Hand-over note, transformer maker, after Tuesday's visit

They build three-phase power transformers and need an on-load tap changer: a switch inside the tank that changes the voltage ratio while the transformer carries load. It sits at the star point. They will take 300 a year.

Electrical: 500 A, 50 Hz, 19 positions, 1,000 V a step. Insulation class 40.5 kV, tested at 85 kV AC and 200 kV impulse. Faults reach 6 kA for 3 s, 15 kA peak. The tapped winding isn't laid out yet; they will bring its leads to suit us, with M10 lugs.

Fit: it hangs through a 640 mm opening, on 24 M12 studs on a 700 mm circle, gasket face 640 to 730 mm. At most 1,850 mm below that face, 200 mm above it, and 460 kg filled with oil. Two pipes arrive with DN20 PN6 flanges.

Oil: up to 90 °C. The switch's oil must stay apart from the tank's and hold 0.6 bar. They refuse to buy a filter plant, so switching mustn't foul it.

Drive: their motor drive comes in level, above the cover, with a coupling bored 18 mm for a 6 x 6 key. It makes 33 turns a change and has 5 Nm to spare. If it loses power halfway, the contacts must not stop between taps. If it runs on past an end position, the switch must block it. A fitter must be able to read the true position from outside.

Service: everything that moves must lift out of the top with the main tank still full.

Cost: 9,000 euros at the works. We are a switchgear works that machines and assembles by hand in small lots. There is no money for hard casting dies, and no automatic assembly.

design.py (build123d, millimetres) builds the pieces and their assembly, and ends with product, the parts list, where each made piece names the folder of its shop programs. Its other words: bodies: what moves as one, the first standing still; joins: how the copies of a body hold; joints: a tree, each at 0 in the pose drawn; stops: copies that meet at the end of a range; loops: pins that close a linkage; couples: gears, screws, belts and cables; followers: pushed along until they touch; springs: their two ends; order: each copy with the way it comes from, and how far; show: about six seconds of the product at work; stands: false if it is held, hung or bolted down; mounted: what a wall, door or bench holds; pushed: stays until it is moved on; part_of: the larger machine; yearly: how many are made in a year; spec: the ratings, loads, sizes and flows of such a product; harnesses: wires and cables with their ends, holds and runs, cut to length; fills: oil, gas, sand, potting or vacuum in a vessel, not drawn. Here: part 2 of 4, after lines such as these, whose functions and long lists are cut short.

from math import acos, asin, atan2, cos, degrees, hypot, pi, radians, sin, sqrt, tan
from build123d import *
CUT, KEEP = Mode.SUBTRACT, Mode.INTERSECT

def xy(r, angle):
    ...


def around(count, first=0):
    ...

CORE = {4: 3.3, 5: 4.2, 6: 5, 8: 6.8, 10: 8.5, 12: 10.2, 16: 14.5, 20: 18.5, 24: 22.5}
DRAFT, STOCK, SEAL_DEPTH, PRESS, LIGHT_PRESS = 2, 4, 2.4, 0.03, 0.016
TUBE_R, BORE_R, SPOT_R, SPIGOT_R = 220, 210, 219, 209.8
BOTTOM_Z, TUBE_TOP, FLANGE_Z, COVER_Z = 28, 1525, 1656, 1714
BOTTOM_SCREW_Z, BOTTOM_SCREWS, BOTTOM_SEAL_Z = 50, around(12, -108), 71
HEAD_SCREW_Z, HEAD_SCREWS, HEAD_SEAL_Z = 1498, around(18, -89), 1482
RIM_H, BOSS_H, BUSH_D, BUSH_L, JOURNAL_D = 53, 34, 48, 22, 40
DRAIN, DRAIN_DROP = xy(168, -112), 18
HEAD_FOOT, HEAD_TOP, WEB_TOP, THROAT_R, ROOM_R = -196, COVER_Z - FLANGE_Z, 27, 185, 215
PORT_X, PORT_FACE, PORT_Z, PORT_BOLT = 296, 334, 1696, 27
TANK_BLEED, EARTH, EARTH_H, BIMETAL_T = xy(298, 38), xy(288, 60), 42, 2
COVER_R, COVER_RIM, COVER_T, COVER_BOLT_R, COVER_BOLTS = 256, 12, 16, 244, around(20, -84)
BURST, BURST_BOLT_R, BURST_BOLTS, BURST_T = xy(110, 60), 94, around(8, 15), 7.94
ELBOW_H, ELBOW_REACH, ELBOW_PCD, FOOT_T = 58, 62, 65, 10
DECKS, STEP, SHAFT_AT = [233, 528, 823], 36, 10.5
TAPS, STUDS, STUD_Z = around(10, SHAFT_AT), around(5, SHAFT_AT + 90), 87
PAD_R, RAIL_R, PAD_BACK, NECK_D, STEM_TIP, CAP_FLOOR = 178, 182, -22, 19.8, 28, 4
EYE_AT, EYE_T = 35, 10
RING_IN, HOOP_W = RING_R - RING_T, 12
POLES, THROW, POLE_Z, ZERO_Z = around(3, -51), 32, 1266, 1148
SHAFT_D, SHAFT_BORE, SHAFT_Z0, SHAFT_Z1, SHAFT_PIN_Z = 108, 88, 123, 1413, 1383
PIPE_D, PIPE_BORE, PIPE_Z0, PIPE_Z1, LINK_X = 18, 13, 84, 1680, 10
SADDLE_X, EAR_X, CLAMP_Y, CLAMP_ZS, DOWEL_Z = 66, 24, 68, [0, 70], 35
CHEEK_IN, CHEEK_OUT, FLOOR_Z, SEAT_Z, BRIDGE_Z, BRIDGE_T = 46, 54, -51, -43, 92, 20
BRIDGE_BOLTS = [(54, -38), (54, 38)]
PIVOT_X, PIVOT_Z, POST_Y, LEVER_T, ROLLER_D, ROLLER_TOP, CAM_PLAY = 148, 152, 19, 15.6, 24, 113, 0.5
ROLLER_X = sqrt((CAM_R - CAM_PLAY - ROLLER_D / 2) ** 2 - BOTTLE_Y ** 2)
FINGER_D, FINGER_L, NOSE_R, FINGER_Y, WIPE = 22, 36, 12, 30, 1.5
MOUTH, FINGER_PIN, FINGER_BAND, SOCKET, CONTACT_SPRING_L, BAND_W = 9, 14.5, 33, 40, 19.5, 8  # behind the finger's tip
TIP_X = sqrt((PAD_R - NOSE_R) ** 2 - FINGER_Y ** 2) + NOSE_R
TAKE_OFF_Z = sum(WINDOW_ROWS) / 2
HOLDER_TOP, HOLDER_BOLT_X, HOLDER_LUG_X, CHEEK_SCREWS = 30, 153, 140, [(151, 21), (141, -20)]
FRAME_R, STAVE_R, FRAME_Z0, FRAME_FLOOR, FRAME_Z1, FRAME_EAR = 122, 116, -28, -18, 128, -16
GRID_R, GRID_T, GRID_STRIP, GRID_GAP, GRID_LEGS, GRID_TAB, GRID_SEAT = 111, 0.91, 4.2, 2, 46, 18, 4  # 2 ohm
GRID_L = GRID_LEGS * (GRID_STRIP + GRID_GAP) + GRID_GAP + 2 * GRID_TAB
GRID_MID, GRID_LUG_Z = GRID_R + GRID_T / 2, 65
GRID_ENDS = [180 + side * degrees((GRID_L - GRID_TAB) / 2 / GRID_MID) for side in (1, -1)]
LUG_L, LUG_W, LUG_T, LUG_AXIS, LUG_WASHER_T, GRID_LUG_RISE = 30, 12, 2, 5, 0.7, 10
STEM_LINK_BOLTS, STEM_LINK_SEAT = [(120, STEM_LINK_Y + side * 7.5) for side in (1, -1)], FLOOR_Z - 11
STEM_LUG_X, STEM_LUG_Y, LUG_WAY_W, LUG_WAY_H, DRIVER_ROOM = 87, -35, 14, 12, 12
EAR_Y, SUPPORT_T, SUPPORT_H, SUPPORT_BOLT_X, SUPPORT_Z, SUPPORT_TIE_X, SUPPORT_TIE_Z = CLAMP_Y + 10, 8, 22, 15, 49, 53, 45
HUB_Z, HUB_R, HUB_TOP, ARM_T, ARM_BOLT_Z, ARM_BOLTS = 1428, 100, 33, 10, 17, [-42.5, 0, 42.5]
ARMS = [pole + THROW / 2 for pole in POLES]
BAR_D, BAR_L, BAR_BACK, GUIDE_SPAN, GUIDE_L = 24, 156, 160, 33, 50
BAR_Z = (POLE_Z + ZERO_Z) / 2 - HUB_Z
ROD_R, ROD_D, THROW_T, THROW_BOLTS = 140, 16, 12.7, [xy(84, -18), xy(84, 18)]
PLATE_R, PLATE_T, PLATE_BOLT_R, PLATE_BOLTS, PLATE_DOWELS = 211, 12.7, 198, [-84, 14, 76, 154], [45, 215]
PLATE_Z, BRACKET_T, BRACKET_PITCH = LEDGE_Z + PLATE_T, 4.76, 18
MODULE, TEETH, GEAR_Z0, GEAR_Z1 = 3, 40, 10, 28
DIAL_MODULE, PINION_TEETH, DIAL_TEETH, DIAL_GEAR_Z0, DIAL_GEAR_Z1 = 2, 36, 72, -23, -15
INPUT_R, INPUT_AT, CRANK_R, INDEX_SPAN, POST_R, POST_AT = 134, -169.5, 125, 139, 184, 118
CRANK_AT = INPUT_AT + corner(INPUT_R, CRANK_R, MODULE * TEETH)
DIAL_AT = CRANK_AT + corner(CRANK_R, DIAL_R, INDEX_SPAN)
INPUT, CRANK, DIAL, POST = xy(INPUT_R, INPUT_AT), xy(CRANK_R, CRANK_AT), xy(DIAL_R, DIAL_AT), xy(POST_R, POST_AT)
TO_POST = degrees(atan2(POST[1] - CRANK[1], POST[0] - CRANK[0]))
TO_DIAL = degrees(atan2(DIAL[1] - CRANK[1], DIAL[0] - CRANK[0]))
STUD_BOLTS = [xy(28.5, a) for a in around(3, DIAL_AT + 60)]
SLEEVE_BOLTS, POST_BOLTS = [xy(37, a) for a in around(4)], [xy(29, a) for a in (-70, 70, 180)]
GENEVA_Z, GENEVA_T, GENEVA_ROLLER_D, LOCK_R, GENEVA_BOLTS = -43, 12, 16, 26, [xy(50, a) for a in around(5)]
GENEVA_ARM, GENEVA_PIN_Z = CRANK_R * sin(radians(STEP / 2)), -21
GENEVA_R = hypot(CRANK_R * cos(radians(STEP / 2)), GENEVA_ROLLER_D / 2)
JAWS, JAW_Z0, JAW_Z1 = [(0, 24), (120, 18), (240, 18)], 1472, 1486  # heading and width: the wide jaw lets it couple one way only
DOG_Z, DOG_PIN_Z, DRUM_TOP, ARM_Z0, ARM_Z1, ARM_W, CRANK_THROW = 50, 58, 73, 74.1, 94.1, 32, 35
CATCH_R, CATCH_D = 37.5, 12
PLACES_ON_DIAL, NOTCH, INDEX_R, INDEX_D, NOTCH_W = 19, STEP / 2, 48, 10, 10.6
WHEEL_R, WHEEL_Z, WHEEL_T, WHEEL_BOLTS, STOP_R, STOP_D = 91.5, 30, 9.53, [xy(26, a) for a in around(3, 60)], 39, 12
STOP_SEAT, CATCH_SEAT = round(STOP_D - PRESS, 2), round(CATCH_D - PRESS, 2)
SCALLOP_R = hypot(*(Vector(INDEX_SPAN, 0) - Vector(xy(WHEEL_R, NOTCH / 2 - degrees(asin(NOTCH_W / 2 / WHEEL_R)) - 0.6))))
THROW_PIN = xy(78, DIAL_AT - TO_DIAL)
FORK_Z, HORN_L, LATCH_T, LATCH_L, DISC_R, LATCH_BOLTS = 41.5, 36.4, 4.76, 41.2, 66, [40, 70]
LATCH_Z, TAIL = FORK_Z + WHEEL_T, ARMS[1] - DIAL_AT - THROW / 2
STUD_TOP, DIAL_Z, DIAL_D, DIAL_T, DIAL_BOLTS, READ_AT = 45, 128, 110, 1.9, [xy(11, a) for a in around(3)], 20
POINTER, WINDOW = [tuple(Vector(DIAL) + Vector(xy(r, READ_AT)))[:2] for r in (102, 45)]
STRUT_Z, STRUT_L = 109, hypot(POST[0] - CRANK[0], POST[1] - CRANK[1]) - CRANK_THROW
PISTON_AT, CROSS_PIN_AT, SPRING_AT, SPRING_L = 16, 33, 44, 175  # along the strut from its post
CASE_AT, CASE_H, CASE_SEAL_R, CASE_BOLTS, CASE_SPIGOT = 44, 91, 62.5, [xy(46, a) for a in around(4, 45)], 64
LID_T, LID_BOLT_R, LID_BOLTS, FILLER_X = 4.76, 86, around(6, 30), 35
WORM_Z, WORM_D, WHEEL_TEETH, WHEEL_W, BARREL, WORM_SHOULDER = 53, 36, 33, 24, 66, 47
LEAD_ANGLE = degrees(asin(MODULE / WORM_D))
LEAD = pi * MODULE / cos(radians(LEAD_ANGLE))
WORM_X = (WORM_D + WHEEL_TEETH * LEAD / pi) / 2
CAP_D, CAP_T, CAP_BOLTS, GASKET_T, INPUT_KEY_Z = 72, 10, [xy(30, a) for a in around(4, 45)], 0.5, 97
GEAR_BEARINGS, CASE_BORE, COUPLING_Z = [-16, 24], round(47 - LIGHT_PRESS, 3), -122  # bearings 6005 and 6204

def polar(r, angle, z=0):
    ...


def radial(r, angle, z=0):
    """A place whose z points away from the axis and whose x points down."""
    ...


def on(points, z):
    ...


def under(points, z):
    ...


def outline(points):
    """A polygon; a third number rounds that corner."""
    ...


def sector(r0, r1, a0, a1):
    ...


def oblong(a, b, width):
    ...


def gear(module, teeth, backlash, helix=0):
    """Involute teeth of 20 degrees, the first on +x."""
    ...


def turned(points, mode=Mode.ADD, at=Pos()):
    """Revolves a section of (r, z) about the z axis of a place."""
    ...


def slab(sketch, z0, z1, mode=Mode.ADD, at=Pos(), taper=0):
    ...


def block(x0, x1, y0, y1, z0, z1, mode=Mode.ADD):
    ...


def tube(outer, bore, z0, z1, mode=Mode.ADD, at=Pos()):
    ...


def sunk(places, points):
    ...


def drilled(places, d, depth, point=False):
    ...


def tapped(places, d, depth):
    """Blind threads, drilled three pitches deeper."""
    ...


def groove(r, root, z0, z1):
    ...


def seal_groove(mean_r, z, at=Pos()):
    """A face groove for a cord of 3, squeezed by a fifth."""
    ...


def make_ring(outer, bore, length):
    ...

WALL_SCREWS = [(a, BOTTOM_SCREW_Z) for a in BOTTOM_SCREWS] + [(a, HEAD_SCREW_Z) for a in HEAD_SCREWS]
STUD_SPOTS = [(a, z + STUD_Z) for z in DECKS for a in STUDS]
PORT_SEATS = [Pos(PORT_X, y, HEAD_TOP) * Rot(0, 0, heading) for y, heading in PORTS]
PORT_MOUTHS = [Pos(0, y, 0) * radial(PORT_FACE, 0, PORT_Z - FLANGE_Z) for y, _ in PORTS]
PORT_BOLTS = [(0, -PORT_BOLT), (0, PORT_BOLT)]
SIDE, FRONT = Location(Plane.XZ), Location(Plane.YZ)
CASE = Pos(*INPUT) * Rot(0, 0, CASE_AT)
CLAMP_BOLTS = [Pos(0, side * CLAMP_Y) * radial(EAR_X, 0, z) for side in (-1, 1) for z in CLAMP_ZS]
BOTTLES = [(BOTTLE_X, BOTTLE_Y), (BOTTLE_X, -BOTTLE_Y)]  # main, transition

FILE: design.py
def make_cam_roller():
    r = ROLLER_D / 2
    with BuildPart() as p:
        turned([(3, 0), (r - 0.6, 0), (r, 3, 6), (r, 6.8, 6), (r - 0.6, 9.8), (3, 9.8)])
    return p.part


def make_lever_bridge():
    """Takes the current from both moving stems to the take-off finger, and carries the levers."""
    deck, top, front = BRIDGE_Z + BRIDGE_T, TAKE_OFF_Z + 15.5, RING_IN - MOUTH
    with BuildPart() as p:
        slab(outline([(43, -CHEEK_OUT, 4), (150, -CHEEK_OUT, 10), (150, CHEEK_OUT, 10), (43, CHEEK_OUT, 4)]), BRIDGE_Z, deck)
        tube(SHAFT_D + 2, 0, BRIDGE_Z, deck, CUT)
        slab(outline([(126, deck), (150, deck), (150, top - 31), (front, top - 31), (front, top), (126, top)]), -POST_Y, POST_Y, at=SIDE)
        drilled(on(BRIDGE_BOLTS, deck), 9, BRIDGE_T)
        drilled(on(BOTTLES, deck), 16, BRIDGE_T)
        drilled([radial(RING_IN, 0, TAKE_OFF_Z)], FINGER_D, SOCKET)
        drilled(on([(RING_IN - FINGER_PIN, 0)], top), 4, 31)
        drilled([Pos(PIVOT_X, 0) * radial(POST_Y, 90, PIVOT_Z)], 8, 2 * POST_Y)
    return p.part


def make_resistor_frame():
    with BuildPart() as p:
        slab(sector(SHAFT_D / 2, FRAME_R, 94, 266), FRAME_Z0, FRAME_FLOOR)
        slab(sector(STAVE_R, FRAME_R, 94, 266), FRAME_FLOOR, FRAME_Z1)
        slab(sector(SHAFT_D / 2, 61, 94, 266), FRAME_FLOOR, 85)
        block(FRAME_EAR, -2, -EAR_Y, EAR_Y, FRAME_Z0, 85)
        tube(SHAFT_D, 0, FRAME_Z0, 85, CUT)
        slab(sector(GRID_R - 0.3, GRID_R + GRID_T + 0.3, 96, 264), FRAME_FLOOR - GRID_SEAT, FRAME_FLOOR, CUT)
        for a in range(114, 247, 12):  # oil slots between the staves
            slab(sector(STAVE_R - 1, FRAME_R + 1, a - 1.5, a + 1.5), FRAME_FLOOR + 8, FRAME_Z1, CUT)
        drilled([polar(88, a, FRAME_FLOOR) for a in range(120, 241, 30)], 30, 10)
        drilled([radial(FRAME_R, a, GRID_LUG_Z) for a in GRID_ENDS], 6.6, 8)
        drilled(CLAMP_BOLTS, 9, EAR_X - FRAME_EAR)
    return p.part


GRID_Z0, GRID_Z1 = FRAME_FLOOR - GRID_SEAT, FRAME_Z1 + GRID_SEAT
GRID_SLOTS = [GRID_TAB + GRID_GAP / 2 + k * (GRID_STRIP + GRID_GAP) for k in range(GRID_LEGS + 1)]


def make_resistor_grid():
    half, gap = degrees(GRID_L / 2 / GRID_MID), degrees(GRID_GAP / 2 / GRID_MID)
    with BuildPart() as slot:
        slab(sector(GRID_R - 1, GRID_R + 2, -gap, gap), GRID_Z0, GRID_Z1)
    with BuildPart() as p:
        slab(sector(GRID_R, GRID_R + GRID_T, 180 - half, 180 + half), GRID_Z0, GRID_Z1)
        add([polar(0, 180 - half + degrees(s / GRID_MID), (-1) ** k * GRID_STRIP) * slot.part for k, s in enumerate(GRID_SLOTS)], mode=CUT)
        drilled([radial(GRID_R + 2, a, GRID_LUG_Z) for a in GRID_ENDS], 6.6, 4)
    return p.part


def make_grid_rail():
    with BuildPart() as p:
        slab(sector(GRID_R - 5, FRAME_R, 94, 266), 0, 10)
        slab(sector(GRID_R - 0.3, GRID_R + GRID_T + 0.3, 96, 264), 0, GRID_SEAT + 1, CUT)
    return p.part


def make_grid_bush():
    """Tapped M6: lug and grid are clamped between it and the nut, with no resin in the stack."""
    return make_ring(12, 6, 3.9)


# ---------------------------------------------------------------- change-over selector
def change_over_hub_casting():
    with BuildPart() as p:
        turned([(54, -11), (HUB_R + 3, -11), (HUB_R + 4, 12), (HUB_R + 3, HUB_TOP + 3), (54, HUB_TOP + 3), (53, 12)])
    return p.part


def change_over_hub_blank():
    seat = (125 - PRESS) / 2  # bearing 6016
    with BuildPart() as p:
        turned([(63.5, -8), (HUB_R, -8, 4), (HUB_R, HUB_TOP), (58, HUB_TOP), (58, 22), (seat, 22), (seat, -6)])
    return p.part


HUB_BOLTS = [arm + a for arm in around(3) for a in ARM_BOLTS]


def make_change_over_hub():
    with BuildPart() as p:
        add(change_over_hub_blank())
        tapped([radial(HUB_R, a, ARM_BOLT_Z) for a in HUB_BOLTS], 8, 15)
        tapped(on(THROW_BOLTS, HUB_TOP), 8, 15)
    return p.part


GUIDES = [BAR_Z - GUIDE_SPAN, BAR_Z + GUIDE_SPAN]


def make_change_over_arm():
    top, foot, front = HUB_TOP - 1, -298, BAR_BACK - WIPE
    with BuildPart() as p:
        slab(sector(HUB_R, HUB_R + ARM_T, -50, 50), foot, top)
        slab(outline([(-84, top, 8), (-84, 0, 20), (-42, foot, 15), (42, foot, 15), (84, 0, 20), (84, top, 8)]), 0, 120, KEEP, FRONT)
        slab(outline([(105, -5), (118, -5), (142, -175), (105, -175)]), -5, 5, at=SIDE)
        for z, reach in ((-53, 150), (-103, 150), (-173, front)):  # sheds lengthen the creepage path
            slab(outline([(92, -50), (reach, -28, 10), (reach, 28, 10), (92, 50)]), z - 6, z)
        slab(outline([(100, -176), (front, -176), (front, -272, 6), (100, foot + 4)]), -18, 18, at=SIDE)
        tube(2 * HUB_R, 0, foot, top, CUT)
        drilled([radial(HUB_R + ARM_T, a, ARM_BOLT_Z) for a in ARM_BOLTS], 8.5, 12)
        drilled([radial(BAR_BACK, 0, z) for z in GUIDES], 8.3, 65)
        drilled([radial(BAR_BACK, 0, z) for z in GUIDES], 13, CONTACT_SPRING_L)
        drilled([radial(BAR_BACK - GUIDE_L + WIPE, 0, z) for z in GUIDES], 15, 15)
    return p.part


def change_over_bridge_blank():
    r, end = BAR_D / 2, BAR_L / 2
    with BuildPart() as p:
        turned([(0, -end), (r - 4, -end, 3), (r, 9 - end), (r, end - 9), (r - 4, end, 3), (0, end)])
    return p.part


def make_change_over_bridge():
    flat = RAIL_R - BAR_D / 2 - BAR_BACK
    with BuildPart() as p:
        add(change_over_bridge_blank())
        block(-20, -flat, -20, 20, -BAR_L, BAR_L, CUT)
        tapped([radial(flat, 180, z) for z in (-GUIDE_SPAN, GUIDE_SPAN)], 6, 12)
    return p.part


def make_throw_lever():
    with BuildPart() as p:
        slab(outline([(66, -40, 6), (94, -40, 10), (ROD_R + 18, -14, 10), (ROD_R + 18, 14, 10), (94, 40, 10), (66, 40, 6)]), 0, THROW_T)
        drilled(on(THROW_BOLTS, THROW_T), 8.5, THROW_T)
        drilled(on([(ROD_R, 0)], THROW_T), 12.2, THROW_T)
    return p.part


def make_throw_rod():
    r, top = ROD_D / 2, PLATE_Z + LATCH_Z + 5 - HUB_Z - HUB_TOP - THROW_T
    with BuildPart() as p:
        turned([(0, -27), (4.7, -27), (6, -25.7), (6, -4), (4.7, -4), (4.7, 0), (r, 0), (r, top - 4), (r - 2, top), (0, top)])
    return p.part


# ---------------------------------------------------------------- spring drive
POST_FOOT = polar(POST_R, POST_AT)
WHEEL = Pos(*DIAL) * Rot(0, 0, TO_DIAL + 180)  # x points to the driver
BRACKETS = [polar(PLATE_BOLT_R, a) * Rot(0, 0, -90) for a in PLATE_BOLTS]


def base_plate_blank():
    with BuildPart() as p:
        with BuildSketch():
            Circle(PLATE_R)
            Circle(18, mode=CUT)
            with Locations(CRANK):
                Circle(23, mode=CUT)
            play = degrees(0.5 / ROD_R)
            with BuildLine(mode=Mode.PRIVATE):
                way = CenterArc((0, 0), ROD_R, ARMS[1] - THROW + play, THROW - 2 * play)
            SlotArc(way, ROD_D + 1, mode=CUT)  # its ends stop the change-over selector
        extrude(amount=-PLATE_T)
    return p.part


def make_base_plate():
    with BuildPart() as p:
        add(base_plate_blank())
        for places, d in (([Pos()], 40), (on([CRANK], 0), 50), (on([INPUT, DIAL], 0), 16), (on([POINTER], 0), 5), (BRACKETS, 9),
                          ([polar(PLATE_BOLT_R, a) for a in PLATE_DOWELS], 10.03), ([WHEEL * Pos(-STOP_R, 0)], STOP_SEAT),
                          ([Pos(*CRANK) * at for at in on(SLEEVE_BOLTS, 0)], 6),
                          (on(STUD_BOLTS, 0) + [POST_FOOT * at for at in on(POST_BOLTS, 0)] + [at * Pos(BRACKET_PITCH, 0) for at in BRACKETS], 8)):
            drilled(places, d, PLATE_T)
    return p.part


BRACKET_W, BRACKET_HEEL, BRACKET_X, BRACKET_H, BRACKET_BEND, BRACKET_EYE = 22, -11, 42, 56, 6, 44


def make_lifting_bracket():
    t, x = BRACKET_T, BRACKET_X
    with BuildPart() as p:
        slab(outline([(BRACKET_HEEL, 0), (x + t, 0, BRACKET_BEND + t), (x + t, BRACKET_H), (x, BRACKET_H), (x, t, BRACKET_BEND), (BRACKET_HEEL, t)]), -BRACKET_W / 2, BRACKET_W / 2, at=SIDE)
        drilled(on([(0, 0), (BRACKET_PITCH, 0)], t), 9, t)
        drilled([radial(x + t, 0, BRACKET_EYE)], 12, t)
    return p.part


def centre_stud_blank():
    clip = LATCH_Z + LATCH_T + 0.2
    with BuildPart() as p:
        turned([(9.5, -50), (14.4, -50), (15, -49), *groove(15, 14.3, -46.6, -45), (15, -19), (19.98, -19), (19.98, 0), (36, 0), (36, 8), (15, 8, 2),
                (15, FORK_Z), (12.47, FORK_Z), *groove(12.47, 11.95, clip, clip + 1.3), (12.47, 60), (12, 61), (9.5, 61)])
    return p.part


def make_centre_stud():
    with BuildPart() as p:
        add(centre_stud_blank())
        drilled(on(STUD_BOLTS, 8), 9, 8)
    return p.part


def coupling_hub_blank():
    foot, tip, seat = JAW_Z0 + 0.5 - PLATE_Z, DIAL_MODULE * (PINION_TEETH / 2 + 1), (55 - LIGHT_PRESS) / 2  # bearings 6006
    with BuildPart() as p:
        turned([(28, foot), (39, foot), (39, GENEVA_Z - 12), (60, GENEVA_Z - 12), (60, GENEVA_Z), (38.98, GENEVA_Z), (38.98, GENEVA_Z + 2.5),
                *groove(tip, 33, GENEVA_Z + 2.5, DIAL_GEAR_Z0), (tip, DIAL_GEAR_Z1), (25, DIAL_GEAR_Z1), (25, -19), (seat, -19), (seat, -46), (28, -48)])
    return p.part


def coupling_hub_milled():
    foot, root = JAW_Z0 + 0.5 - PLATE_Z, JAW_Z1 + 0.5 - PLATE_Z
    with BuildPart() as p:
        add(coupling_hub_blank())
        with BuildSketch(Plane.XY.offset(foot)):
            Circle(42)
            for a, width in JAWS:
                with Locations(polar(32, a)):
                    Rectangle(24, width - 0.1, mode=CUT)
        extrude(amount=root - foot, mode=CUT)
        drilled(on(GENEVA_BOLTS, GENEVA_Z), 8, 12)
    return p.part


def cut_teeth(teeth, z0, z1):
    with BuildSketch() as gaps:
        Circle(teeth.bounding_box().max.X + 1)
        add(teeth, mode=CUT)
    slab(gaps.sketch, z0, z1, CUT)


def make_coupling_hub():
    """Its pinion turns the dial, which so shows where the switching shaft really stands."""
    with BuildPart() as p:
        add(coupling_hub_milled())
        cut_teeth(gear(DIAL_MODULE, PINION_TEETH, 0.15), DIAL_GEAR_Z0, DIAL_GEAR_Z1)
    return p.part


def geneva_wheel_blank():
    return make_ring(2 * GENEVA_R, 78, GENEVA_T)


def make_geneva_wheel():
    first = CRANK_AT - SHAFT_AT
    with BuildPart() as p:
        add(geneva_wheel_blank())
        drilled([polar(CRANK_R, a, GENEVA_T) for a in around(len(TAPS), first)], 2 * LOCK_R + 0.5, GENEVA_T)
        for a in around(len(TAPS), first + STEP / 2):
            slab(oblong(xy(CRANK_R - GENEVA_ARM - 1, a), xy(CRANK_R + 5, a), GENEVA_ROLLER_D + 0.7), 0, GENEVA_T, CUT)
        drilled(on(GENEVA_BOLTS, GENEVA_T), 8.5, GENEVA_T)
    return p.part


def make_geneva_crank():
    arm, top = GENEVA_Z + GENEVA_T + 2, -PLATE_T - 1
    with BuildPart() as p:
        tube(2 * LOCK_R, 0, GENEVA_Z, arm)
        tube(2 * GENEVA_R + 3, 0, GENEVA_Z, arm, CUT, Pos(CRANK_R, 0))
        slab(outline([(-28, -27, 20), (12, -27, 20), (GENEVA_ARM + 11, -9, 8), (GENEVA_ARM + 11, 9, 8), (12, 27, 20), (-28, 27, 20)]), arm, top)
        drilled(on([(0, 0)], top), 20, 30)
        drilled(on([(GENEVA_ARM, 0)], top), 8, top - arm)
        drilled([radial(27, 90, GENEVA_PIN_Z)], 6, 54)
    return p.part


def make_geneva_roller():
    return make_ring(GENEVA_ROLLER_D, 10, 13.8)


def crank_shaft_blank():
    foot, clip = GENEVA_Z + GENEVA_T + 2, ARM_Z1 + 0.2
    with BuildPart() as p:
        turned([(0, foot), (9.5, foot), (10, foot + 1), (10, DRUM_TOP), (9.97, ARM_Z0), *groove(9.97, 9.5, clip, clip + 1.3), (9.97, clip + 2.8), (9.5, clip + 3.3), (0, clip + 3.3)])
    return p.part


def make_crank_shaft():
    with BuildPart() as p:
        add(crank_shaft_blank())
        drilled([radial(10, 90, z) for z in (GENEVA_PIN_Z, DOG_PIN_Z)], 6, 20)
    return p.part


GENEVA_REST = CRANK_AT + 90


def dog_blank():
    with BuildPart() as p:
        turned([(10.01, DOG_Z), (13, DOG_Z), (13, DOG_Z + 1), (24, DOG_Z + 1), (24, DRUM_TOP), (10.01, DRUM_TOP)])
    return p.part


def make_dog():
    """Its quarter lug and the drive crank's leave half a turn free, so the Geneva stroke always falls in the springs' throw."""
    lug = TO_POST - GENEVA_REST - 90
    with BuildPart() as p:
        add(dog_blank())
        with BuildSketch(Plane.XY.offset(DRUM_TOP - 8)) as gap:
            add(sector(13, 30, lug + 44.9, lug + 315.1))
            fillet(gap.vertices().sort_by_distance((0, 0, 0))[:2], 2.5)
        extrude(amount=8, mode=CUT)
        drilled([radial(24, 90, DOG_PIN_Z)], 6, 48)
    return p.part


def make_drive_crank():
    with BuildPart() as p:
        with BuildSketch(Plane.XY.offset(ARM_Z0)) as arm:
            Circle(24)
            add(oblong((0, 0), (CRANK_THROW, 0), ARM_W))
            fillet(arm.vertices().filter_by_position(Axis.X, 10, 20), 8)
        extrude(amount=ARM_Z1 - ARM_Z0)
        slab(sector(16, 24, -45, 45), ARM_Z0 - 8, ARM_Z0)
        drilled(on([(0, 0)], ARM_Z1), 23, ARM_Z1 - ARM_Z0)
        drilled(on([(CRANK_THROW, 0)], ARM_Z1), 18, ARM_Z1 - ARM_Z0)
    return p.part


def crank_sleeve_blank():
    seat = (42 - LIGHT_PRESS) / 2  # bearings 6004
    with BuildPart() as p:
        turned([(seat, -PLATE_T), (24.98, -PLATE_T), (24.98, 0), (46, 0), (46, 8), (29, 8), (29, GEAR_Z0), (24.97, GEAR_Z0), (24.97, DOG_Z - 1), (24.4, DOG_Z),
                (seat, DOG_Z), (seat, DOG_Z - 12), (18.5, DOG_Z - 12), (18.5, 12 - PLATE_T), (seat, 12 - PLATE_T)])
    return p.part


def make_crank_sleeve():
    with BuildPart() as p:
        add(crank_sleeve_blank())
        sunk(on(SLEEVE_BOLTS, 8), [(0, 0), (6.75, 0), (3.3, -3.45), (3.3, -8), (0, -8)])
    return p.part


GEAR_TIP = MODULE * (TEETH / 2 + 1)
MESH_AT = degrees(atan2(INPUT[1] - CRANK[1], INPUT[0] - CRANK[0]))  # from the driver to the input gear
INDEX_PIN, CATCH = xy(INDEX_R, TO_DIAL + 180 - MESH_AT), xy(CATCH_R, TO_POST + 180 - MESH_AT)


def driver_blank():
    drum = SCALLOP_R - 0.2
    with BuildPart() as p:
        turned([(27.5, GEAR_Z0), (GEAR_TIP, GEAR_Z0), (GEAR_TIP, GEAR_Z1), (drum, GEAR_Z1), (drum, DRUM_TOP), (28, DRUM_TOP), (27.5, DRUM_TOP - 2)])
    return p.part


def driver_milled():
    with BuildPart() as p:
        add(driver_blank())
        tube(52, 0, GEAR_Z1, DRUM_TOP, CUT, Pos(Vector(INDEX_PIN) * 1.33))
        drilled(on([INDEX_PIN], GEAR_Z1), 8, GEAR_Z1 - GEAR_Z0)
        drilled(on([CATCH], DRUM_TOP), CATCH_SEAT, 26, True)
    return p.part


def make_driver():
    """Its drum locks the position wheel, and rises to the drive crank, so that the catch is loaded right at its seat."""
    with BuildPart() as p:
        add(driver_milled())
        cut_teeth(gear(MODULE, TEETH, 0.2), GEAR_Z0, GEAR_Z1)
    return p.part


def input_gear_blank():
    with BuildPart() as p:
        turned([(11.5, GEAR_Z0), (GEAR_TIP, GEAR_Z0), (GEAR_TIP, GEAR_Z1), (23, GEAR_Z1, 2), (23, 70), (16, 70), (16, 40), (11.5, 40)])
    return p.part


def input_gear_milled():
    with BuildPart() as p:
        add(input_gear_blank())
        block(-25, 25, -4.05, 4.05, 56, 70, CUT)
    return p.part


def make_input_gear():
    with BuildPart() as p:
        add(input_gear_milled())
        cut_teeth(gear(MODULE, TEETH, 0.2), GEAR_Z0, GEAR_Z1)
    return p.part


def wheel_stud_blank():
    with BuildPart() as p:
        turned([(4, -12.5), (7, -12.5), (8, -11.5), (8, -2.5), (6.9, -2.5), (6.9, 0), (15, 0), (15, GEAR_Z0), (9.97, GEAR_Z0),
                *groove(9.97, 9.5, 40.2, 41.5), (9.97, STUD_TOP - 0.5), (9.5, STUD_TOP), (4, STUD_TOP)])
    return p.part


def make_wheel_stud():
    with BuildPart() as p:
        add(wheel_stud_blank())
        for side in (1, -1):
            block(-15, 15, side * 12, side * 16, 3, GEAR_Z0, CUT)
    return p.part


def make_position_wheel():
    """Eighteen notches. Past either end tap the index pin meets the blind rim, 160 degrees before the springs could fire."""
    steps = PLACES_ON_DIAL // 2
    with BuildPart() as p:
        tube(2 * WHEEL_R, 34, 0, WHEEL_T)
        for k in range(-steps, steps):
            a = (k + 0.5) * NOTCH
            slab(oblong(xy(INDEX_SPAN - INDEX_R - 1, a), xy(WHEEL_R + 9, a), NOTCH_W), 0, WHEEL_T, CUT)
        for k in range(-steps, steps + 1):
            drilled([polar(INDEX_SPAN, k * NOTCH, WHEEL_T)], 2 * SCALLOP_R, WHEEL_T)
        drilled(on(WHEEL_BOLTS, WHEEL_T), 6, WHEEL_T)
        drilled(on([THROW_PIN], WHEEL_T), 8, WHEEL_T)
        drilled(on([(STOP_R, 0)], WHEEL_T), STOP_SEAT, WHEEL_T)
    return p.part


def wheel_hub_blank():
    with BuildPart() as p:
        turned([(11.5, GEAR_Z0), (16.98, GEAR_Z0), (16.98, WHEEL_Z + WHEEL_T), (32, WHEEL_Z + WHEEL_T), (32, LATCH_Z), (19.9, LATCH_Z), (19.9, LATCH_Z + 4),
                (16, LATCH_Z + 4), (16, 40), (11.5, 40)])
    return p.part


def make_wheel_hub():
    with BuildPart() as p:
        add(wheel_hub_blank())
        drilled(on(WHEEL_BOLTS, LATCH_Z), 6.6, 12)
    return p.part


def make_lock_disc():
    with BuildPart() as p:
        tube(2 * DISC_R, 40, 0, LATCH_T)
        slab(sector(DISC_R - 5, DISC_R + 1, DIAL_AT - TO_DIAL - 12.5, DIAL_AT - TO_DIAL + 12.5), 0, LATCH_T, CUT)
        drilled(on(WHEEL_BOLTS, LATCH_T), 6.6, LATCH_T)
    return p.part


def make_index_pin():
    with BuildPart() as p:
        turned([(0, -9), (3.6, -9), (4.01, -8), (4.01, 0), (INDEX_D / 2, 0), (INDEX_D / 2, 10), (INDEX_D / 2 - 0.5, 10.5), (0, 10.5)])
    return p.part


def make_change_over_fork():
    """The pin pushes a horn only as the position wheel leaves mid-position, while the selector carries no current."""
    with BuildPart() as p:
        with BuildSketch() as plan:
            Circle(22)
            add(oblong((0, 0), xy(ROD_R + 4, TAIL), 34))
            for side in (1, -1):
                flank = side * (INDEX_D / 2 + 0.1)
                add(Rot(0, 0, side * THROW / 2) * outline([(0, flank), (HORN_L, flank), (HORN_L - 3, flank + side * 7), (0, flank + side * 15)]))
            fillet([v for v in plan.vertices() if abs(hypot(v.X, v.Y) - 22) < 0.01 and abs(v.Y) > 1], 3.5)
            Circle(12.5, mode=CUT)
            add(oblong(xy(ROD_R - 2, TAIL), xy(ROD_R + 2, TAIL), ROD_D + 0.1), mode=CUT)
        extrude(amount=WHEEL_T)
        drilled([polar(r, TAIL, WHEEL_T) for r in LATCH_BOLTS], 8, WHEEL_T)
    return p.part


def make_fork_latch():
    with BuildPart() as p:
        with BuildSketch():
            Circle(22)
            add(oblong((0, 0), xy(LATCH_BOLTS[1], TAIL), 26))
            Polygon((0, -14), (LATCH_L, -3), (LATCH_L, 3), (0, 14), align=None)
            with Locations((LATCH_L, 0)):
                Circle(3)
            Circle(12.65, mode=CUT)
        extrude(amount=LATCH_T)
        drilled([polar(r, TAIL, LATCH_T) for r in LATCH_BOLTS], 8.5, LATCH_T)
    return p.part


def dial_gear_blank():
    tip = DIAL_MODULE * (DIAL_TEETH / 2 + 1)
    with BuildPart() as p:
        turned([(4, DIAL_GEAR_Z0), (tip, DIAL_GEAR_Z0), (tip, DIAL_GEAR_Z1), (7, DIAL_GEAR_Z1), (7, -PLATE_T), (4, -PLATE_T)])
    return p.part


def dial_gear_drilled():
    with BuildPart() as p:
        add(dial_gear_blank())
        drilled(on(DIAL_BOLTS, DIAL_GEAR_Z1), 4, 8)
    return p.part


def make_dial_gear():
    with BuildPart() as p:
        add(dial_gear_drilled())
        cut_teeth(gear(DIAL_MODULE, DIAL_TEETH, 0.15), DIAL_GEAR_Z0, DIAL_GEAR_Z1)
    return p.part


def dial_shaft_blank():
    with BuildPart() as p:
        turned([(0, DIAL_GEAR_Z0 - 2.5), (15, DIAL_GEAR_Z0 - 2.5), (15, DIAL_GEAR_Z0), (3.97, DIAL_GEAR_Z0), (3.97, 74.5), (3.5, 75), (0, 75)])
    return p.part


def make_dial_shaft():
    with BuildPart() as p:
        add(dial_shaft_blank())
        drilled(on(DIAL_BOLTS, DIAL_GEAR_Z0), 4.5, 3)
    return p.part


SET_SCREW_Z = 68


def dial_hub_blank():
    with BuildPart() as p:
        turned([(0, STUD_TOP + 0.2), (11, STUD_TOP + 0.2), (11, DIAL_Z - 18), (15, DIAL_Z - 14), (15, DIAL_Z), (0, DIAL_Z)])
        drilled(under([(0, 0)], STUD_TOP), 8, 32, True)
    return p.part


def make_dial_hub():
    with BuildPart() as p:
        add(dial_hub_blank())
        tapped(on(DIAL_BOLTS, DIAL_Z), 4, 9.5)
        drilled([radial(11, 0, SET_SCREW_Z)], 5, 9)
    return p.part


DIAL_TICKS = [(xy(42, k * NOTCH), xy(53, k * NOTCH)) for k in range(-(PLACES_ON_DIAL // 2), PLACES_ON_DIAL // 2 + 1)]
# Numerals of seven equal strokes that don't touch, their tops outward
STROKES = {"a": (0, 3, 0), "b": (1.5, 1.5, 90), "c": (1.5, -1.5, 90), "d": (0, -3, 0), "e": (-1.5, -1.5, 90), "f": (-1.5, 1.5, 90), "g": (0, 0, 0)}
DIGITS = "abcdef bc abdeg abcdg bcfg acdfg acdefg abc abcdefg abcdfg".split()
DIAL_STROKES = [polar(35, (k - PLACES_ON_DIAL // 2 - 1) * NOTCH) * Rot(0, 0, -90) * Pos(x + 4.5 * (i - (len(str(k)) - 1) / 2), y) * Rot(0, 0, turn)
                for k in range(1, PLACES_ON_DIAL + 1) for i, digit in enumerate(str(k)) for x, y, turn in [STROKES[s] for s in DIGITS[int(digit)]]]


def make_dial():
    """The window shows only some three ticks, so each has its number."""
    with BuildPart() as stroke:
        slab(oblong((-0.9, 0), (0.9, 0), 0.5), DIAL_T - 0.3, DIAL_T)
    with BuildPart() as p:
        tube(DIAL_D, 0, 0, DIAL_T)
        drilled(on(DIAL_BOLTS, DIAL_T), 4.5, DIAL_T)
        for tick in DIAL_TICKS:
            slab(oblong(*tick, 0.3), DIAL_T - 0.3, DIAL_T, CUT)
        add([place * stroke.part for place in DIAL_STROKES], mode=CUT)
    return p.part


POINTER_H, POINTER_REACH, POINTER_BEND = DIAL_Z + 6, 52, 10


def make_pointer():
    with BuildPart() as p:
        with BuildLine(Plane.XZ):
            FilletPolyline((0, -10), (0, POINTER_H), (POINTER_REACH, POINTER_H), radius=POINTER_BEND)
        with BuildSketch(Plane.XY.offset(-10)):
            Circle(2.5)
        sweep()
    return p.part


def spring_post_blank():
    clip = STRUT_Z + 11.2
    with BuildPart() as p:
        turned([(0, 0), (38, 0), (38, 12), (18, 12, 3), (13, STRUT_Z - 11), (7.97, STRUT_Z - 11), *groove(7.97, 7.6, clip, clip + 1.1), (7.97, clip + 3.5), (7.4, clip + 4.5), (0, clip + 4.5)])
    return p.part


def make_spring_post():
    with BuildPart() as p:
        add(spring_post_blank())
        block(25, 40, -40, 40, 0, 12, CUT)
        drilled(on(POST_BOLTS, 12), 9, 12)
    return p.part


def spring_tube_blank():
    seat = SPRING_AT + SPRING_L
    with BuildPart() as p:
        turned([(0, -15), (13, -15), (14, -14), (14, seat), (26, seat), (26, seat + 6), (10, seat + 6), (10, PISTON_AT - 3), (0, PISTON_AT - 3)])
    return p.part


def make_spring_tube():
    """Below its slots the bore is an oil buffer: the rod's end shuts it for the last 11 of the throw, and the oil leaves by the jet."""
    with BuildPart() as p:
        add(spring_tube_blank())
        for side in (1, -1):
            block(side * 11, side * 15, -15, 15, -15, 14, CUT)
        drilled([radial(11, 0)], 16, 22)
        slab(oblong((0, CROSS_PIN_AT - 1.9), (0, CROSS_PIN_AT + 2 * CRANK_THROW + 1.9), 8.2), -15, 15, CUT, FRONT)
        drilled([radial(14, 90, PISTON_AT - 1.5)], 1.5, 5)
    return p.part


def pull_rod_blank():
    neck, end = STRUT_L - 19, STRUT_L + 20
    with BuildPart() as p:
        turned([(0, PISTON_AT), (9.5, PISTON_AT), (9.97, PISTON_AT + 0.5), (9.97, neck), (5.2, neck), (5.2, neck + 3), (6, neck + 3), (6, end - 0.8), (5.2, end), (0, end)])
    return p.part


def make_pull_rod():
    with BuildPart() as p:
        add(pull_rod_blank())
        drilled([radial(10, 0, CROSS_PIN_AT)], 8, 20)
    return p.part


def spring_seat_blank():
    with BuildPart() as p:
        tube(52, 28.3, CROSS_PIN_AT - 9, SPRING_AT)
    return p.part


def make_spring_seat():
    with BuildPart() as p:
        add(spring_seat_blank())
        drilled([radial(26, 0, CROSS_PIN_AT)], 8, 52)
    return p.part


def make_outer_spring():
    return make_ring(52, 41, SPRING_L)


def make_inner_spring():
    return make_ring(38, 30, SPRING_L)


def crank_pin_blank():
    with BuildPart() as p:
        turned([(0, ARM_Z0 + 0.5), (7.4, ARM_Z0 + 0.5), (7.97, ARM_Z0 + 1.5), (7.97, ARM_Z1), (13, ARM_Z1), (13, STRUT_Z + 11), (12, STRUT_Z + 12), (0, STRUT_Z + 12)])
    return p.part


def make_crank_pin():
    with BuildPart() as p:
        add(crank_pin_blank())
        block(10, 15, -15, 15, ARM_Z1, STRUT_Z + 12, CUT)
        drilled([radial(10, 0, STRUT_Z)], 12, 23)
    return p.part


# ---------------------------------------------------------------- gear unit
WORM_AXIS = Pos(WORM_X, 0, WORM_Z) * Rot(-90, 0, 0)
WORM_ENDS = [WORM_AXIS, WORM_AXIS * Rot(180, 0, 0)]
CASE_CORE = [(57.5, CASE_H + 3), (55.5, 36, 4), (0, 36)]


def gear_case_casting():
    top = CASE_H + 3
    with BuildPart() as p:
        tube(CAP_D + 2, 0, -80, 80, at=WORM_AXIS)
        ends = [(BARREL + 2.5, 10), (BARREL + 4, WORM_Z), (BARREL + 2.5, top)]
        slab(outline(ends + [(-y, z) for y, z in ends[::-1]]), 0, 120, KEEP, FRONT)
        turned([(0, -29), (35, -29), (36, -3), (70, -3), (72, WORM_Z), (70.5, top), (0, top)])
        for a in LID_BOLTS:
            lug = oblong(xy(70, a), xy(LID_BOLT_R, a), 21)
            slab(lug, WORM_Z, top, taper=DRAFT)
            slab(lug, WORM_Z, WORM_Z - 8, taper=20)
        turned([(0, top), *CASE_CORE], CUT)
    return p.part


def make_gear_case():
    low, high = GEAR_BEARINGS
    with BuildPart() as p:
        add(gear_case_casting())
        tube(260, 0, CASE_H, 100, CUT)
        turned([(0, -30), (80, -30), (80, 0), (CASE_SPIGOT / 2 - 0.03, 0), (CASE_SPIGOT / 2 - 0.03, -26),
                (CASE_BORE / 2, -26), *groove(CASE_BORE / 2, 21, low + 12, high), (CASE_BORE / 2, 40), (0, 40)], CUT)
        tube(CASE_BORE, 0, -80, 80, CUT, WORM_AXIS)
        for end in WORM_ENDS:
            tube(CAP_D + 4, 0, BARREL, 90, CUT, end)
            tapped([end * at for at in on(CAP_BOLTS, BARREL)], 5, 11)
        seal_groove(CASE_SEAL_R, CASE_H)
        tapped([polar(LID_BOLT_R, a, CASE_H) for a in LID_BOLTS], 6, 14)
        drilled([polar(LID_BOLT_R, a, CASE_H) for a in LID_BOLTS], CORE[6], 50)
        tapped(under(CASE_BOLTS, 0), 8, 15)
    return p.part


def make_gear_lid():
    with BuildPart() as p:
        slab(outline([(*xy(LID_BOLT_R + 12, a), 10) for a in LID_BOLTS]), 0, LID_T)
        drilled([polar(LID_BOLT_R, a, LID_T) for a in LID_BOLTS], 6.6, LID_T)
        drilled(on([(FILLER_X, 0)], LID_T), 10, LID_T)
    return p.part


def worm_cap_blank(sealed):
    nose = WORM_SHOULDER + 14.1 - BARREL - GASKET_T
    inside = [(17.5, CAP_T), (17.5, CAP_T - 7), (11, CAP_T - 7), (11, 0)] if sealed else [(0, CAP_T), (0, 0)]
    with BuildPart() as p:
        turned([(20, 0), (20, nose), (23.45, nose), (23.45, 0), (CAP_D / 2, 0), (CAP_D / 2, CAP_T - 1), (CAP_D / 2 - 1, CAP_T), *inside])
    return p.part


def make_seal_cap():
    with BuildPart() as p:
        add(worm_cap_blank(True))
        drilled(on(CAP_BOLTS, CAP_T), 5.5, CAP_T)
    return p.part


def make_blind_cap():
    with BuildPart() as p:
        add(worm_cap_blank(False))
        drilled(on(CAP_BOLTS, CAP_T), 5.5, CAP_T)
    return p.part


def make_cap_gasket():
    with BuildPart() as p:
        tube(CAP_D, 47.5, 0, GASKET_T)
        drilled(on(CAP_BOLTS, 1), 5.5, 1)
    return p.part


def gear_shaft_blank():
    low, high = GEAR_BEARINGS
    seat, foot = WORM_Z - WHEEL_W / 2, COUPLING_Z - 10
    with BuildPart() as p:
        turned([(0, foot), (8, foot), (10, foot + 2), (10, -36), (12.5, -29), *groove(12.5, 11.95, low - 1.3, low), (12.5, high + 12), (16.75, high + 12), (16.75, seat),
                (9.99, seat), (9.99, seat + WHEEL_W - 0.3), (0, seat + WHEEL_W - 0.3)])
        tapped(on([(0, 0)], seat + WHEEL_W - 0.3), 8, 16)
    return p.part


def make_gear_shaft():
    with BuildPart() as p:
        add(gear_shaft_blank())
        slab(oblong((0, WORM_Z - 6), (0, WORM_Z + 6), 6), 6.5, 11, CUT, FRONT)  # DIN 6885, 6 x 6
        drilled([radial(10, 0, COUPLING_Z)], 8, 20)
    return p.part


def worm_wheel_blank():
    with BuildPart() as p:
        tube(WHEEL_TEETH * LEAD / pi + 2 * MODULE, 20, -WHEEL_W / 2, WHEEL_W / 2)
    return p.part


def make_worm_wheel():
    twist = degrees(WHEEL_W * tan(radians(LEAD_ANGLE)) / (WORM_X - WORM_D / 2))
    teeth = polar(0, -twist / 2, -WHEEL_W / 2) * gear(MODULE, WHEEL_TEETH, 0.3, LEAD_ANGLE)
    with BuildPart() as p:
        add(Solid.extrude_linear_with_rotation(teeth.face(), (0, 0, 0), (0, 0, WHEEL_W), twist))
        tube(20, 0, -WHEEL_W, WHEEL_W, CUT)
        block(0, 12.8, -3, 3, -WHEEL_W, WHEEL_W, CUT)  # DIN 6885, 6 x 6
    return p.part


WORM_TIP, WORM_ROOT, WORM_L, WORM_FLOOR = WORM_D / 2 + MODULE, WORM_D / 2 - 1.25 * MODULE, 52, 2


def worm_blank():
    s, half = WORM_SHOULDER, WORM_L / 2
    with BuildPart() as p:
        turned([(0, -s - 15), (9.4, -s - 15), (10, -s - 14), (10, -s), (13, -s), (13, -half), (WORM_TIP, 8 - half), (WORM_TIP, half - 8), (13, half), (13, s), (10, s),
                (10, 79), (9, 82), (9, 111), (8, 112), (0, 112)])
    return p.part


def worm_threaded():
    mouth = WORM_FLOOR / 2 + (WORM_TIP + 0.5 - WORM_ROOT) * tan(radians(20))
    gap = Plane.XZ * outline([(WORM_ROOT, -WORM_FLOOR / 2), (WORM_TIP + 0.5, -mouth), (WORM_TIP + 0.5, mouth), (WORM_ROOT, WORM_FLOOR / 2)])
    turn = Solid.sweep(gap.face(), Wire([Edge.make_helix(LEAD, LEAD, WORM_D / 2)]), is_frenet=True)
    with BuildPart() as p:
        add(worm_blank())
        for k in range(-3, 3):
            add(Pos(0, 0, k * LEAD) * turn, mode=CUT)
    return p.part


def make_worm():
    with BuildPart() as p:
        add(worm_threaded())
        slab(oblong((0, INPUT_KEY_Z - 6), (0, INPUT_KEY_Z + 6), 6), 5.5, 10, CUT, FRONT)  # input shaft 18, key DIN 6885, 6 x 6
    return p.part


# ---------------------------------------------------------------- bought parts
FLATS = {4: 7, 5: 8, 6: 10, 8: 13, 10: 16, 12: 18, 16: 24}
HEAD_D, KEY_AF = {4: 7, 5: 8.5, 6: 10, 8: 13, 10: 16}, {4: 3, 5: 4, 6: 5, 8: 6, 10: 8}
BOLT_H, NUT_H = {6: 4, 8: 5.3, 10: 6.4, 12: 7.5}, {5: 4.7, 6: 5.2, 8: 6.8, 10: 8.4, 12: 10.8}
WASHERS = {5: (10, 5.3, 1), 6: (12, 6.4, 1.6), 8: (16, 8.4, 1.6), 10: (20, 10.5, 2), 12: (24, 13, 2.5)}
BEARINGS = {6016: (80, 125, 22), 6006: (30, 55, 13), 6004: (20, 42, 12), 6005: (25, 47, 12), 6204: (20, 47, 14)}


def hexagon(flats, z0, z1, mode=Mode.ADD):
    slab(outline([xy(flats / sqrt(3), a) for a in around(6)]), z0, z1, mode)

def make_standard(name):
    norm, size = name.split()
    d, length = [float(n) for n in (size.lstrip("M") + "x0").split("x")[:2]]
    with BuildPart() as p:
        if norm in ("ISO4762", "ISO7380", "ISO10642", "ISO4017", "ISO4026"):
            tube(d, 0, -length, 0)
        if norm == "ISO4762":
            tube(HEAD_D[d], 0, 0, d)
            hexagon(KEY_AF[d], d / 2, d, CUT)
        elif norm == "ISO7380":
            turned([(0, 0), (0.875 * d, 0), (0.8 * d, 0.3 * d, 0.3 * d), (0.36 * d, 0.55 * d), (0, 0.55 * d)])
            hexagon(KEY_AF[d] - 1, 0.2 * d, d, CUT)
        elif norm == "ISO10642":
            turned([(0, 0), (1.12 * d, 0), (0, -1.12 * d)])
            hexagon(KEY_AF[d] - 1, -0.4 * d, 0, CUT)
        elif norm == "ISO4017":
            hexagon(FLATS[d], 0, BOLT_H[d])
        elif norm in ("ISO4032", "ISO4035"):
            hexagon(FLATS[d], 0, NUT_H[d] if norm == "ISO4032" else d / 2)
            tube(d, 0, 0, d, CUT)
        elif norm == "ISO7089":
            tube(*WASHERS[d][:2], 0, WASHERS[d][2])
        elif norm == "ISO2338":
            tube(d, 0, 0, length)
        elif norm == "ORING":
            Torus((d + length) / 2, length / 2)
    return p.part


def make_bearing_ring(number, outer):
    bore, d, width = BEARINGS[number]
    ring = 0.32 * (d - bore)
    with BuildPart() as p:
        if outer:
            tube(d, d - ring, 0, width)
            tube(d - ring, bore + ring + 0.15, 0.3, width - 0.3)
        else:
            tube(bore + ring, bore, 0, width)
    return p.part


def make_band(d):
    with BuildPart() as p:
        slab(sector(d / 2 - 0.6, d / 2 + 0.02, 5, 355), 0, BAND_W)
    return p.part


def make_circlip(bore, width, thickness, lug):
    r = bore / 2
    with BuildPart() as p:
        with BuildSketch():
            with Locations((-width / 4, 0)):
                Circle(r + 0.75 * width)
            with Locations((r, 0)):
                RectangleRounded(2 * lug, 2 * lug + 3, lug / 2)
            with Locations((r, 0)):
                Rectangle(bore, 3, mode=CUT)
            Circle(r, mode=CUT)
            with Locations([(r + 0.4 * lug, side * (lug + 3) / 2) for side in (1, -1)]):
                Circle(lug / 4, mode=CUT)
        extrude(amount=thickness)
    return p.part


def make_shoulder_screw(d, length, thread, reach):
    with BuildPart() as p:
        turned([(0, -reach), (thread / 2, -reach), (thread / 2, 0), (d / 2 - 0.02, 0), (d / 2 - 0.02, length), (HEAD_D[d] / 2, length), (HEAD_D[d] / 2, length + 0.7 * d), (0, length + 0.7 * d)])
        hexagon(d / 2, length + 0.3 * d, length + d, CUT)
    return p.part


def make_plug(thread, reach, collar, height, flats=0, tip=0):
    with BuildPart() as p:
        tube(thread, 0, -reach, 0)
        tube(collar, 0, 0, 3 if flats else height)
        if flats:
            hexagon(flats, 3, height)
        else:
            hexagon(thread / 2, -2, height, CUT)
        if tip:
            turned([(0, height), (7, height), (7, tip, 3), (0, tip)])
    return p.part


def make_eye_bolt():
    with BuildPart() as p:
        turned([(0, -20.5), (6, -20.5), (6, 0), (15, 0), (13, 9), (0, 9)])
        with Locations(Pos(0, 0, 28) * Rot(90, 0, 0)):
            Torus(21, 6)
    return p.part


def make_key():
    with BuildPart() as p:
        slab(oblong((0, -6), (0, 6), 6), 0, 6, at=FRONT)
    return p.part


def make_lip_seal(shaft, d):
    r = shaft / 2
    with BuildPart() as p:
        turned([(d / 2, 0), (d / 2, 7), (r + 1, 7), (r - 0.3, 2), (r + 0.7, 1), (r + 2, 1), (r + 2.5, 5.5), (d / 2 - 1.5, 5.5), (d / 2 - 1.5, 0)])
    return p.part


def make_lug():
    """Tubular crimp lug for 16 mm2 and a stud M6: hole 6.4, barrel 5.5."""
    neck, throat, barrel = 6.5, 16, radial(0, 0, LUG_AXIS)
    with BuildPart() as p:
        tube(LUG_W, 0, 0, LUG_T)
        block(0, neck, -LUG_W / 2, LUG_W / 2, 0, LUG_T)
        with BuildSketch(Plane.YZ.offset(neck)), Locations((0, LUG_T / 2)):
            Rectangle(LUG_W, LUG_T)
        with BuildSketch(Plane.YZ.offset(throat)), Locations((0, LUG_AXIS)):
            Circle(4.25)
        loft()
        tube(8.5, 5.5, throat, LUG_L, at=barrel)
        tube(6.4, 0, 0, LUG_T, CUT)
    return p.part


# ---------------------------------------------------------------- where each copy stands
def each(frames, *places):
    return [frame * place for frame in frames for place in places]


def up(z):
    return Pos(0, 0, z)


FLIP = Rot(180, 0, 0)
HEAD, COVER, PLATE, SHAFT = up(FLANGE_Z), up(COVER_Z), up(PLATE_Z), Rot(0, 0, SHAFT_AT)
LEVELS = [up(z) for z in DECKS]
PHASES = each(LEVELS, SHAFT)
BOTTLE_AXES = each(PHASES, *on(BOTTLES, 0))
PIVOTS = each(PHASES, *[Pos(PIVOT_X, y, PIVOT_Z) for _, y in BOTTLES])
ROLLERS = each(PIVOTS, Pos(ROLLER_X - PIVOT_X, 0, ROLLER_TOP - PIVOT_Z) * FLIP)
FINGERS = each(PHASES, Pos(0, FINGER_Y) * radial(TIP_X, 0), Pos(0, -FINGER_Y) * radial(TIP_X, 0), radial(RING_IN, 0, TAKE_OFF_Z))
GRID_LUGS = [radial(GRID_R - 0.2, a, GRID_LUG_Z) * Rot(0, 0, side * (90 + GRID_LUG_RISE)) * FLIP for a, side in zip(GRID_ENDS, (1, -1))]
HOLDER_LUG, STEM_LUG = Pos(HOLDER_LUG_X, -FINGER_Y, HOLDER_TOP) * Rot(0, 0, 90), Pos(STEM_LUG_X, STEM_LUG_Y, FLOOR_Z) * Rot(0, 0, -90) * FLIP
ON_LUG = up(LUG_T + LUG_WASHER_T)
LINK_SEATS = under([*BOTTLES, (HOLDER_BOLT_X, FINGER_Y)], FLOOR_Z)
STEM_LINK_SEATS = each(PHASES, *under(STEM_LINK_BOLTS, STEM_LINK_SEAT))
CLAMP_SEATS = each(PHASES, *each(CLAMP_BOLTS, up(FRAME_EAR - EAR_X) * FLIP))
CARRIER_SEATS = each(PHASES, *[radial(SADDLE_X + 10, 0, z) for z in CLAMP_ZS])
CHEEK_SEATS = each(PHASES, *[Pos(x, 0) * radial(CHEEK_OUT, a, z) for a in (90, -90) for x, z in CHEEK_SCREWS])
GRID_SEATS, ON_WASHER = each(PHASES, *[radial(FRAME_R, a, GRID_LUG_Z) for a in GRID_ENDS]), up(WASHERS[8][2])
RING_SEATS = [radial(RING_IN - 0.11, a, z) * FLIP for a, z in STUD_SPOTS]
NUT_R = SPOT_R + CAP_FLOOR
NEUTRAL = [polar(NUT_R + EYE_AT, STUDS[0], z + STUD_Z) for z in DECKS]
BLIND_STUDS = [spot for spot in STUD_SPOTS if spot[0] != STUDS[0]]
HUB, ARM_FRAMES = polar(0, ARMS[1], HUB_Z), [polar(0, a, HUB_Z) for a in ARMS]
GUIDE_SEATS = each(ARM_FRAMES, *[radial(BAR_BACK, 0, z) * FLIP for z in GUIDES])
SLEEVE = PLATE * Pos(*CRANK)
GENEVA, DRIVER, ARM = SLEEVE * Rot(0, 0, GENEVA_REST), SLEEVE * Rot(0, 0, MESH_AT), SLEEVE * Rot(0, 0, TO_POST)
STRUT = PLATE * Pos(*POST) * radial(0, TO_POST + 180, STRUT_Z)
COUNTER, FORK = PLATE * WHEEL, PLATE * Rot(0, 0, DIAL_AT + THROW / 2)
DIAL_FACE = PLATE * Pos(*DIAL) * Rot(0, 0, READ_AT)
DIAL_DRIVE = PLATE * Pos(*DIAL) * Rot(0, 0, DIAL_AT + 180 + 180 / DIAL_TEETH + (DIAL_AT - SHAFT_AT) * PINION_TEETH / DIAL_TEETH)
GEAR_TURN = (MESH_AT - CASE_AT) % (360 / TEETH) - 180 / TEETH
INPUT_GEAR = PLATE * CASE * Rot(0, 0, GEAR_TURN)
UNIT = COVER * CASE * up(COVER_T)
GEAR_SHAFT, WORM = UNIT * Rot(0, 0, GEAR_TURN), UNIT * WORM_AXIS * Rot(0, 0, 180 - WHEEL_TEETH * GEAR_TURN)
BARREL_ENDS = each([UNIT], *WORM_ENDS)
SEATS, LINK = each([HEAD], *PORT_SEATS), radial(LINK_X, 0, PORT_Z)

PLACES = {
    "Cylinder": [up(BOTTOM_Z)],
    "Bottom": [up(BOTTOM_Z)],
    "Bottom O-ring": [up(BOTTOM_SEAL_Z)],
    "Bottom bush": [up(BOTTOM_Z + BOSS_H)],
    "Drain plug": under([DRAIN], BOTTOM_Z - DRAIN_DROP),
    "Wall sleeve": [radial(SPOT_R, a, z) for a, z in WALL_SCREWS],
    "Bottom screw": [radial(SPOT_R + 1.5, a, BOTTOM_SCREW_Z) for a in BOTTOM_SCREWS],
    "Head screw": [radial(SPOT_R + 1.5, a, HEAD_SCREW_Z) for a in HEAD_SCREWS],
    "Head": [HEAD],
    "Head O-ring": [up(HEAD_SEAL_Z)],
    "Port O-ring": each(SEATS, up(1.2)),
    "Port blank": SEATS[:1],
    "Pipe elbow": SEATS[1:],
    "Elbow screw": each(SEATS, *on(PORT_BOLTS, FOOT_T)),
    "Port plug": each([HEAD], *PORT_MOUTHS),
    "Tank bleed screw": on([TANK_BLEED], FLANGE_Z + WEB_TOP + 3),
    "Bimetal washer": each(on([EARTH], FLANGE_Z + EARTH_H), up(0), up(BIMETAL_T)),  # the earth lead's lug goes between their copper faces
    "Earth washer": on([EARTH], FLANGE_Z + EARTH_H + 2 * BIMETAL_T),
    "Earth bolt": on([EARTH], FLANGE_Z + EARTH_H + 2 * BIMETAL_T + WASHERS[12][2]),
    "Cover": [COVER],
    "Cover O-ring": [COVER * up(-2)],
    "Cover washer": [COVER * polar(COVER_BOLT_R, a, COVER_RIM) for a in COVER_BOLTS],
    "Cover bolt": [COVER * polar(COVER_BOLT_R, a, COVER_RIM + 2) for a in COVER_BOLTS],
    "Bursting cap": [COVER * Pos(*BURST, COVER_T)],
    "Bursting cap O-ring": [COVER * Pos(*BURST, COVER_T - 1.2)],
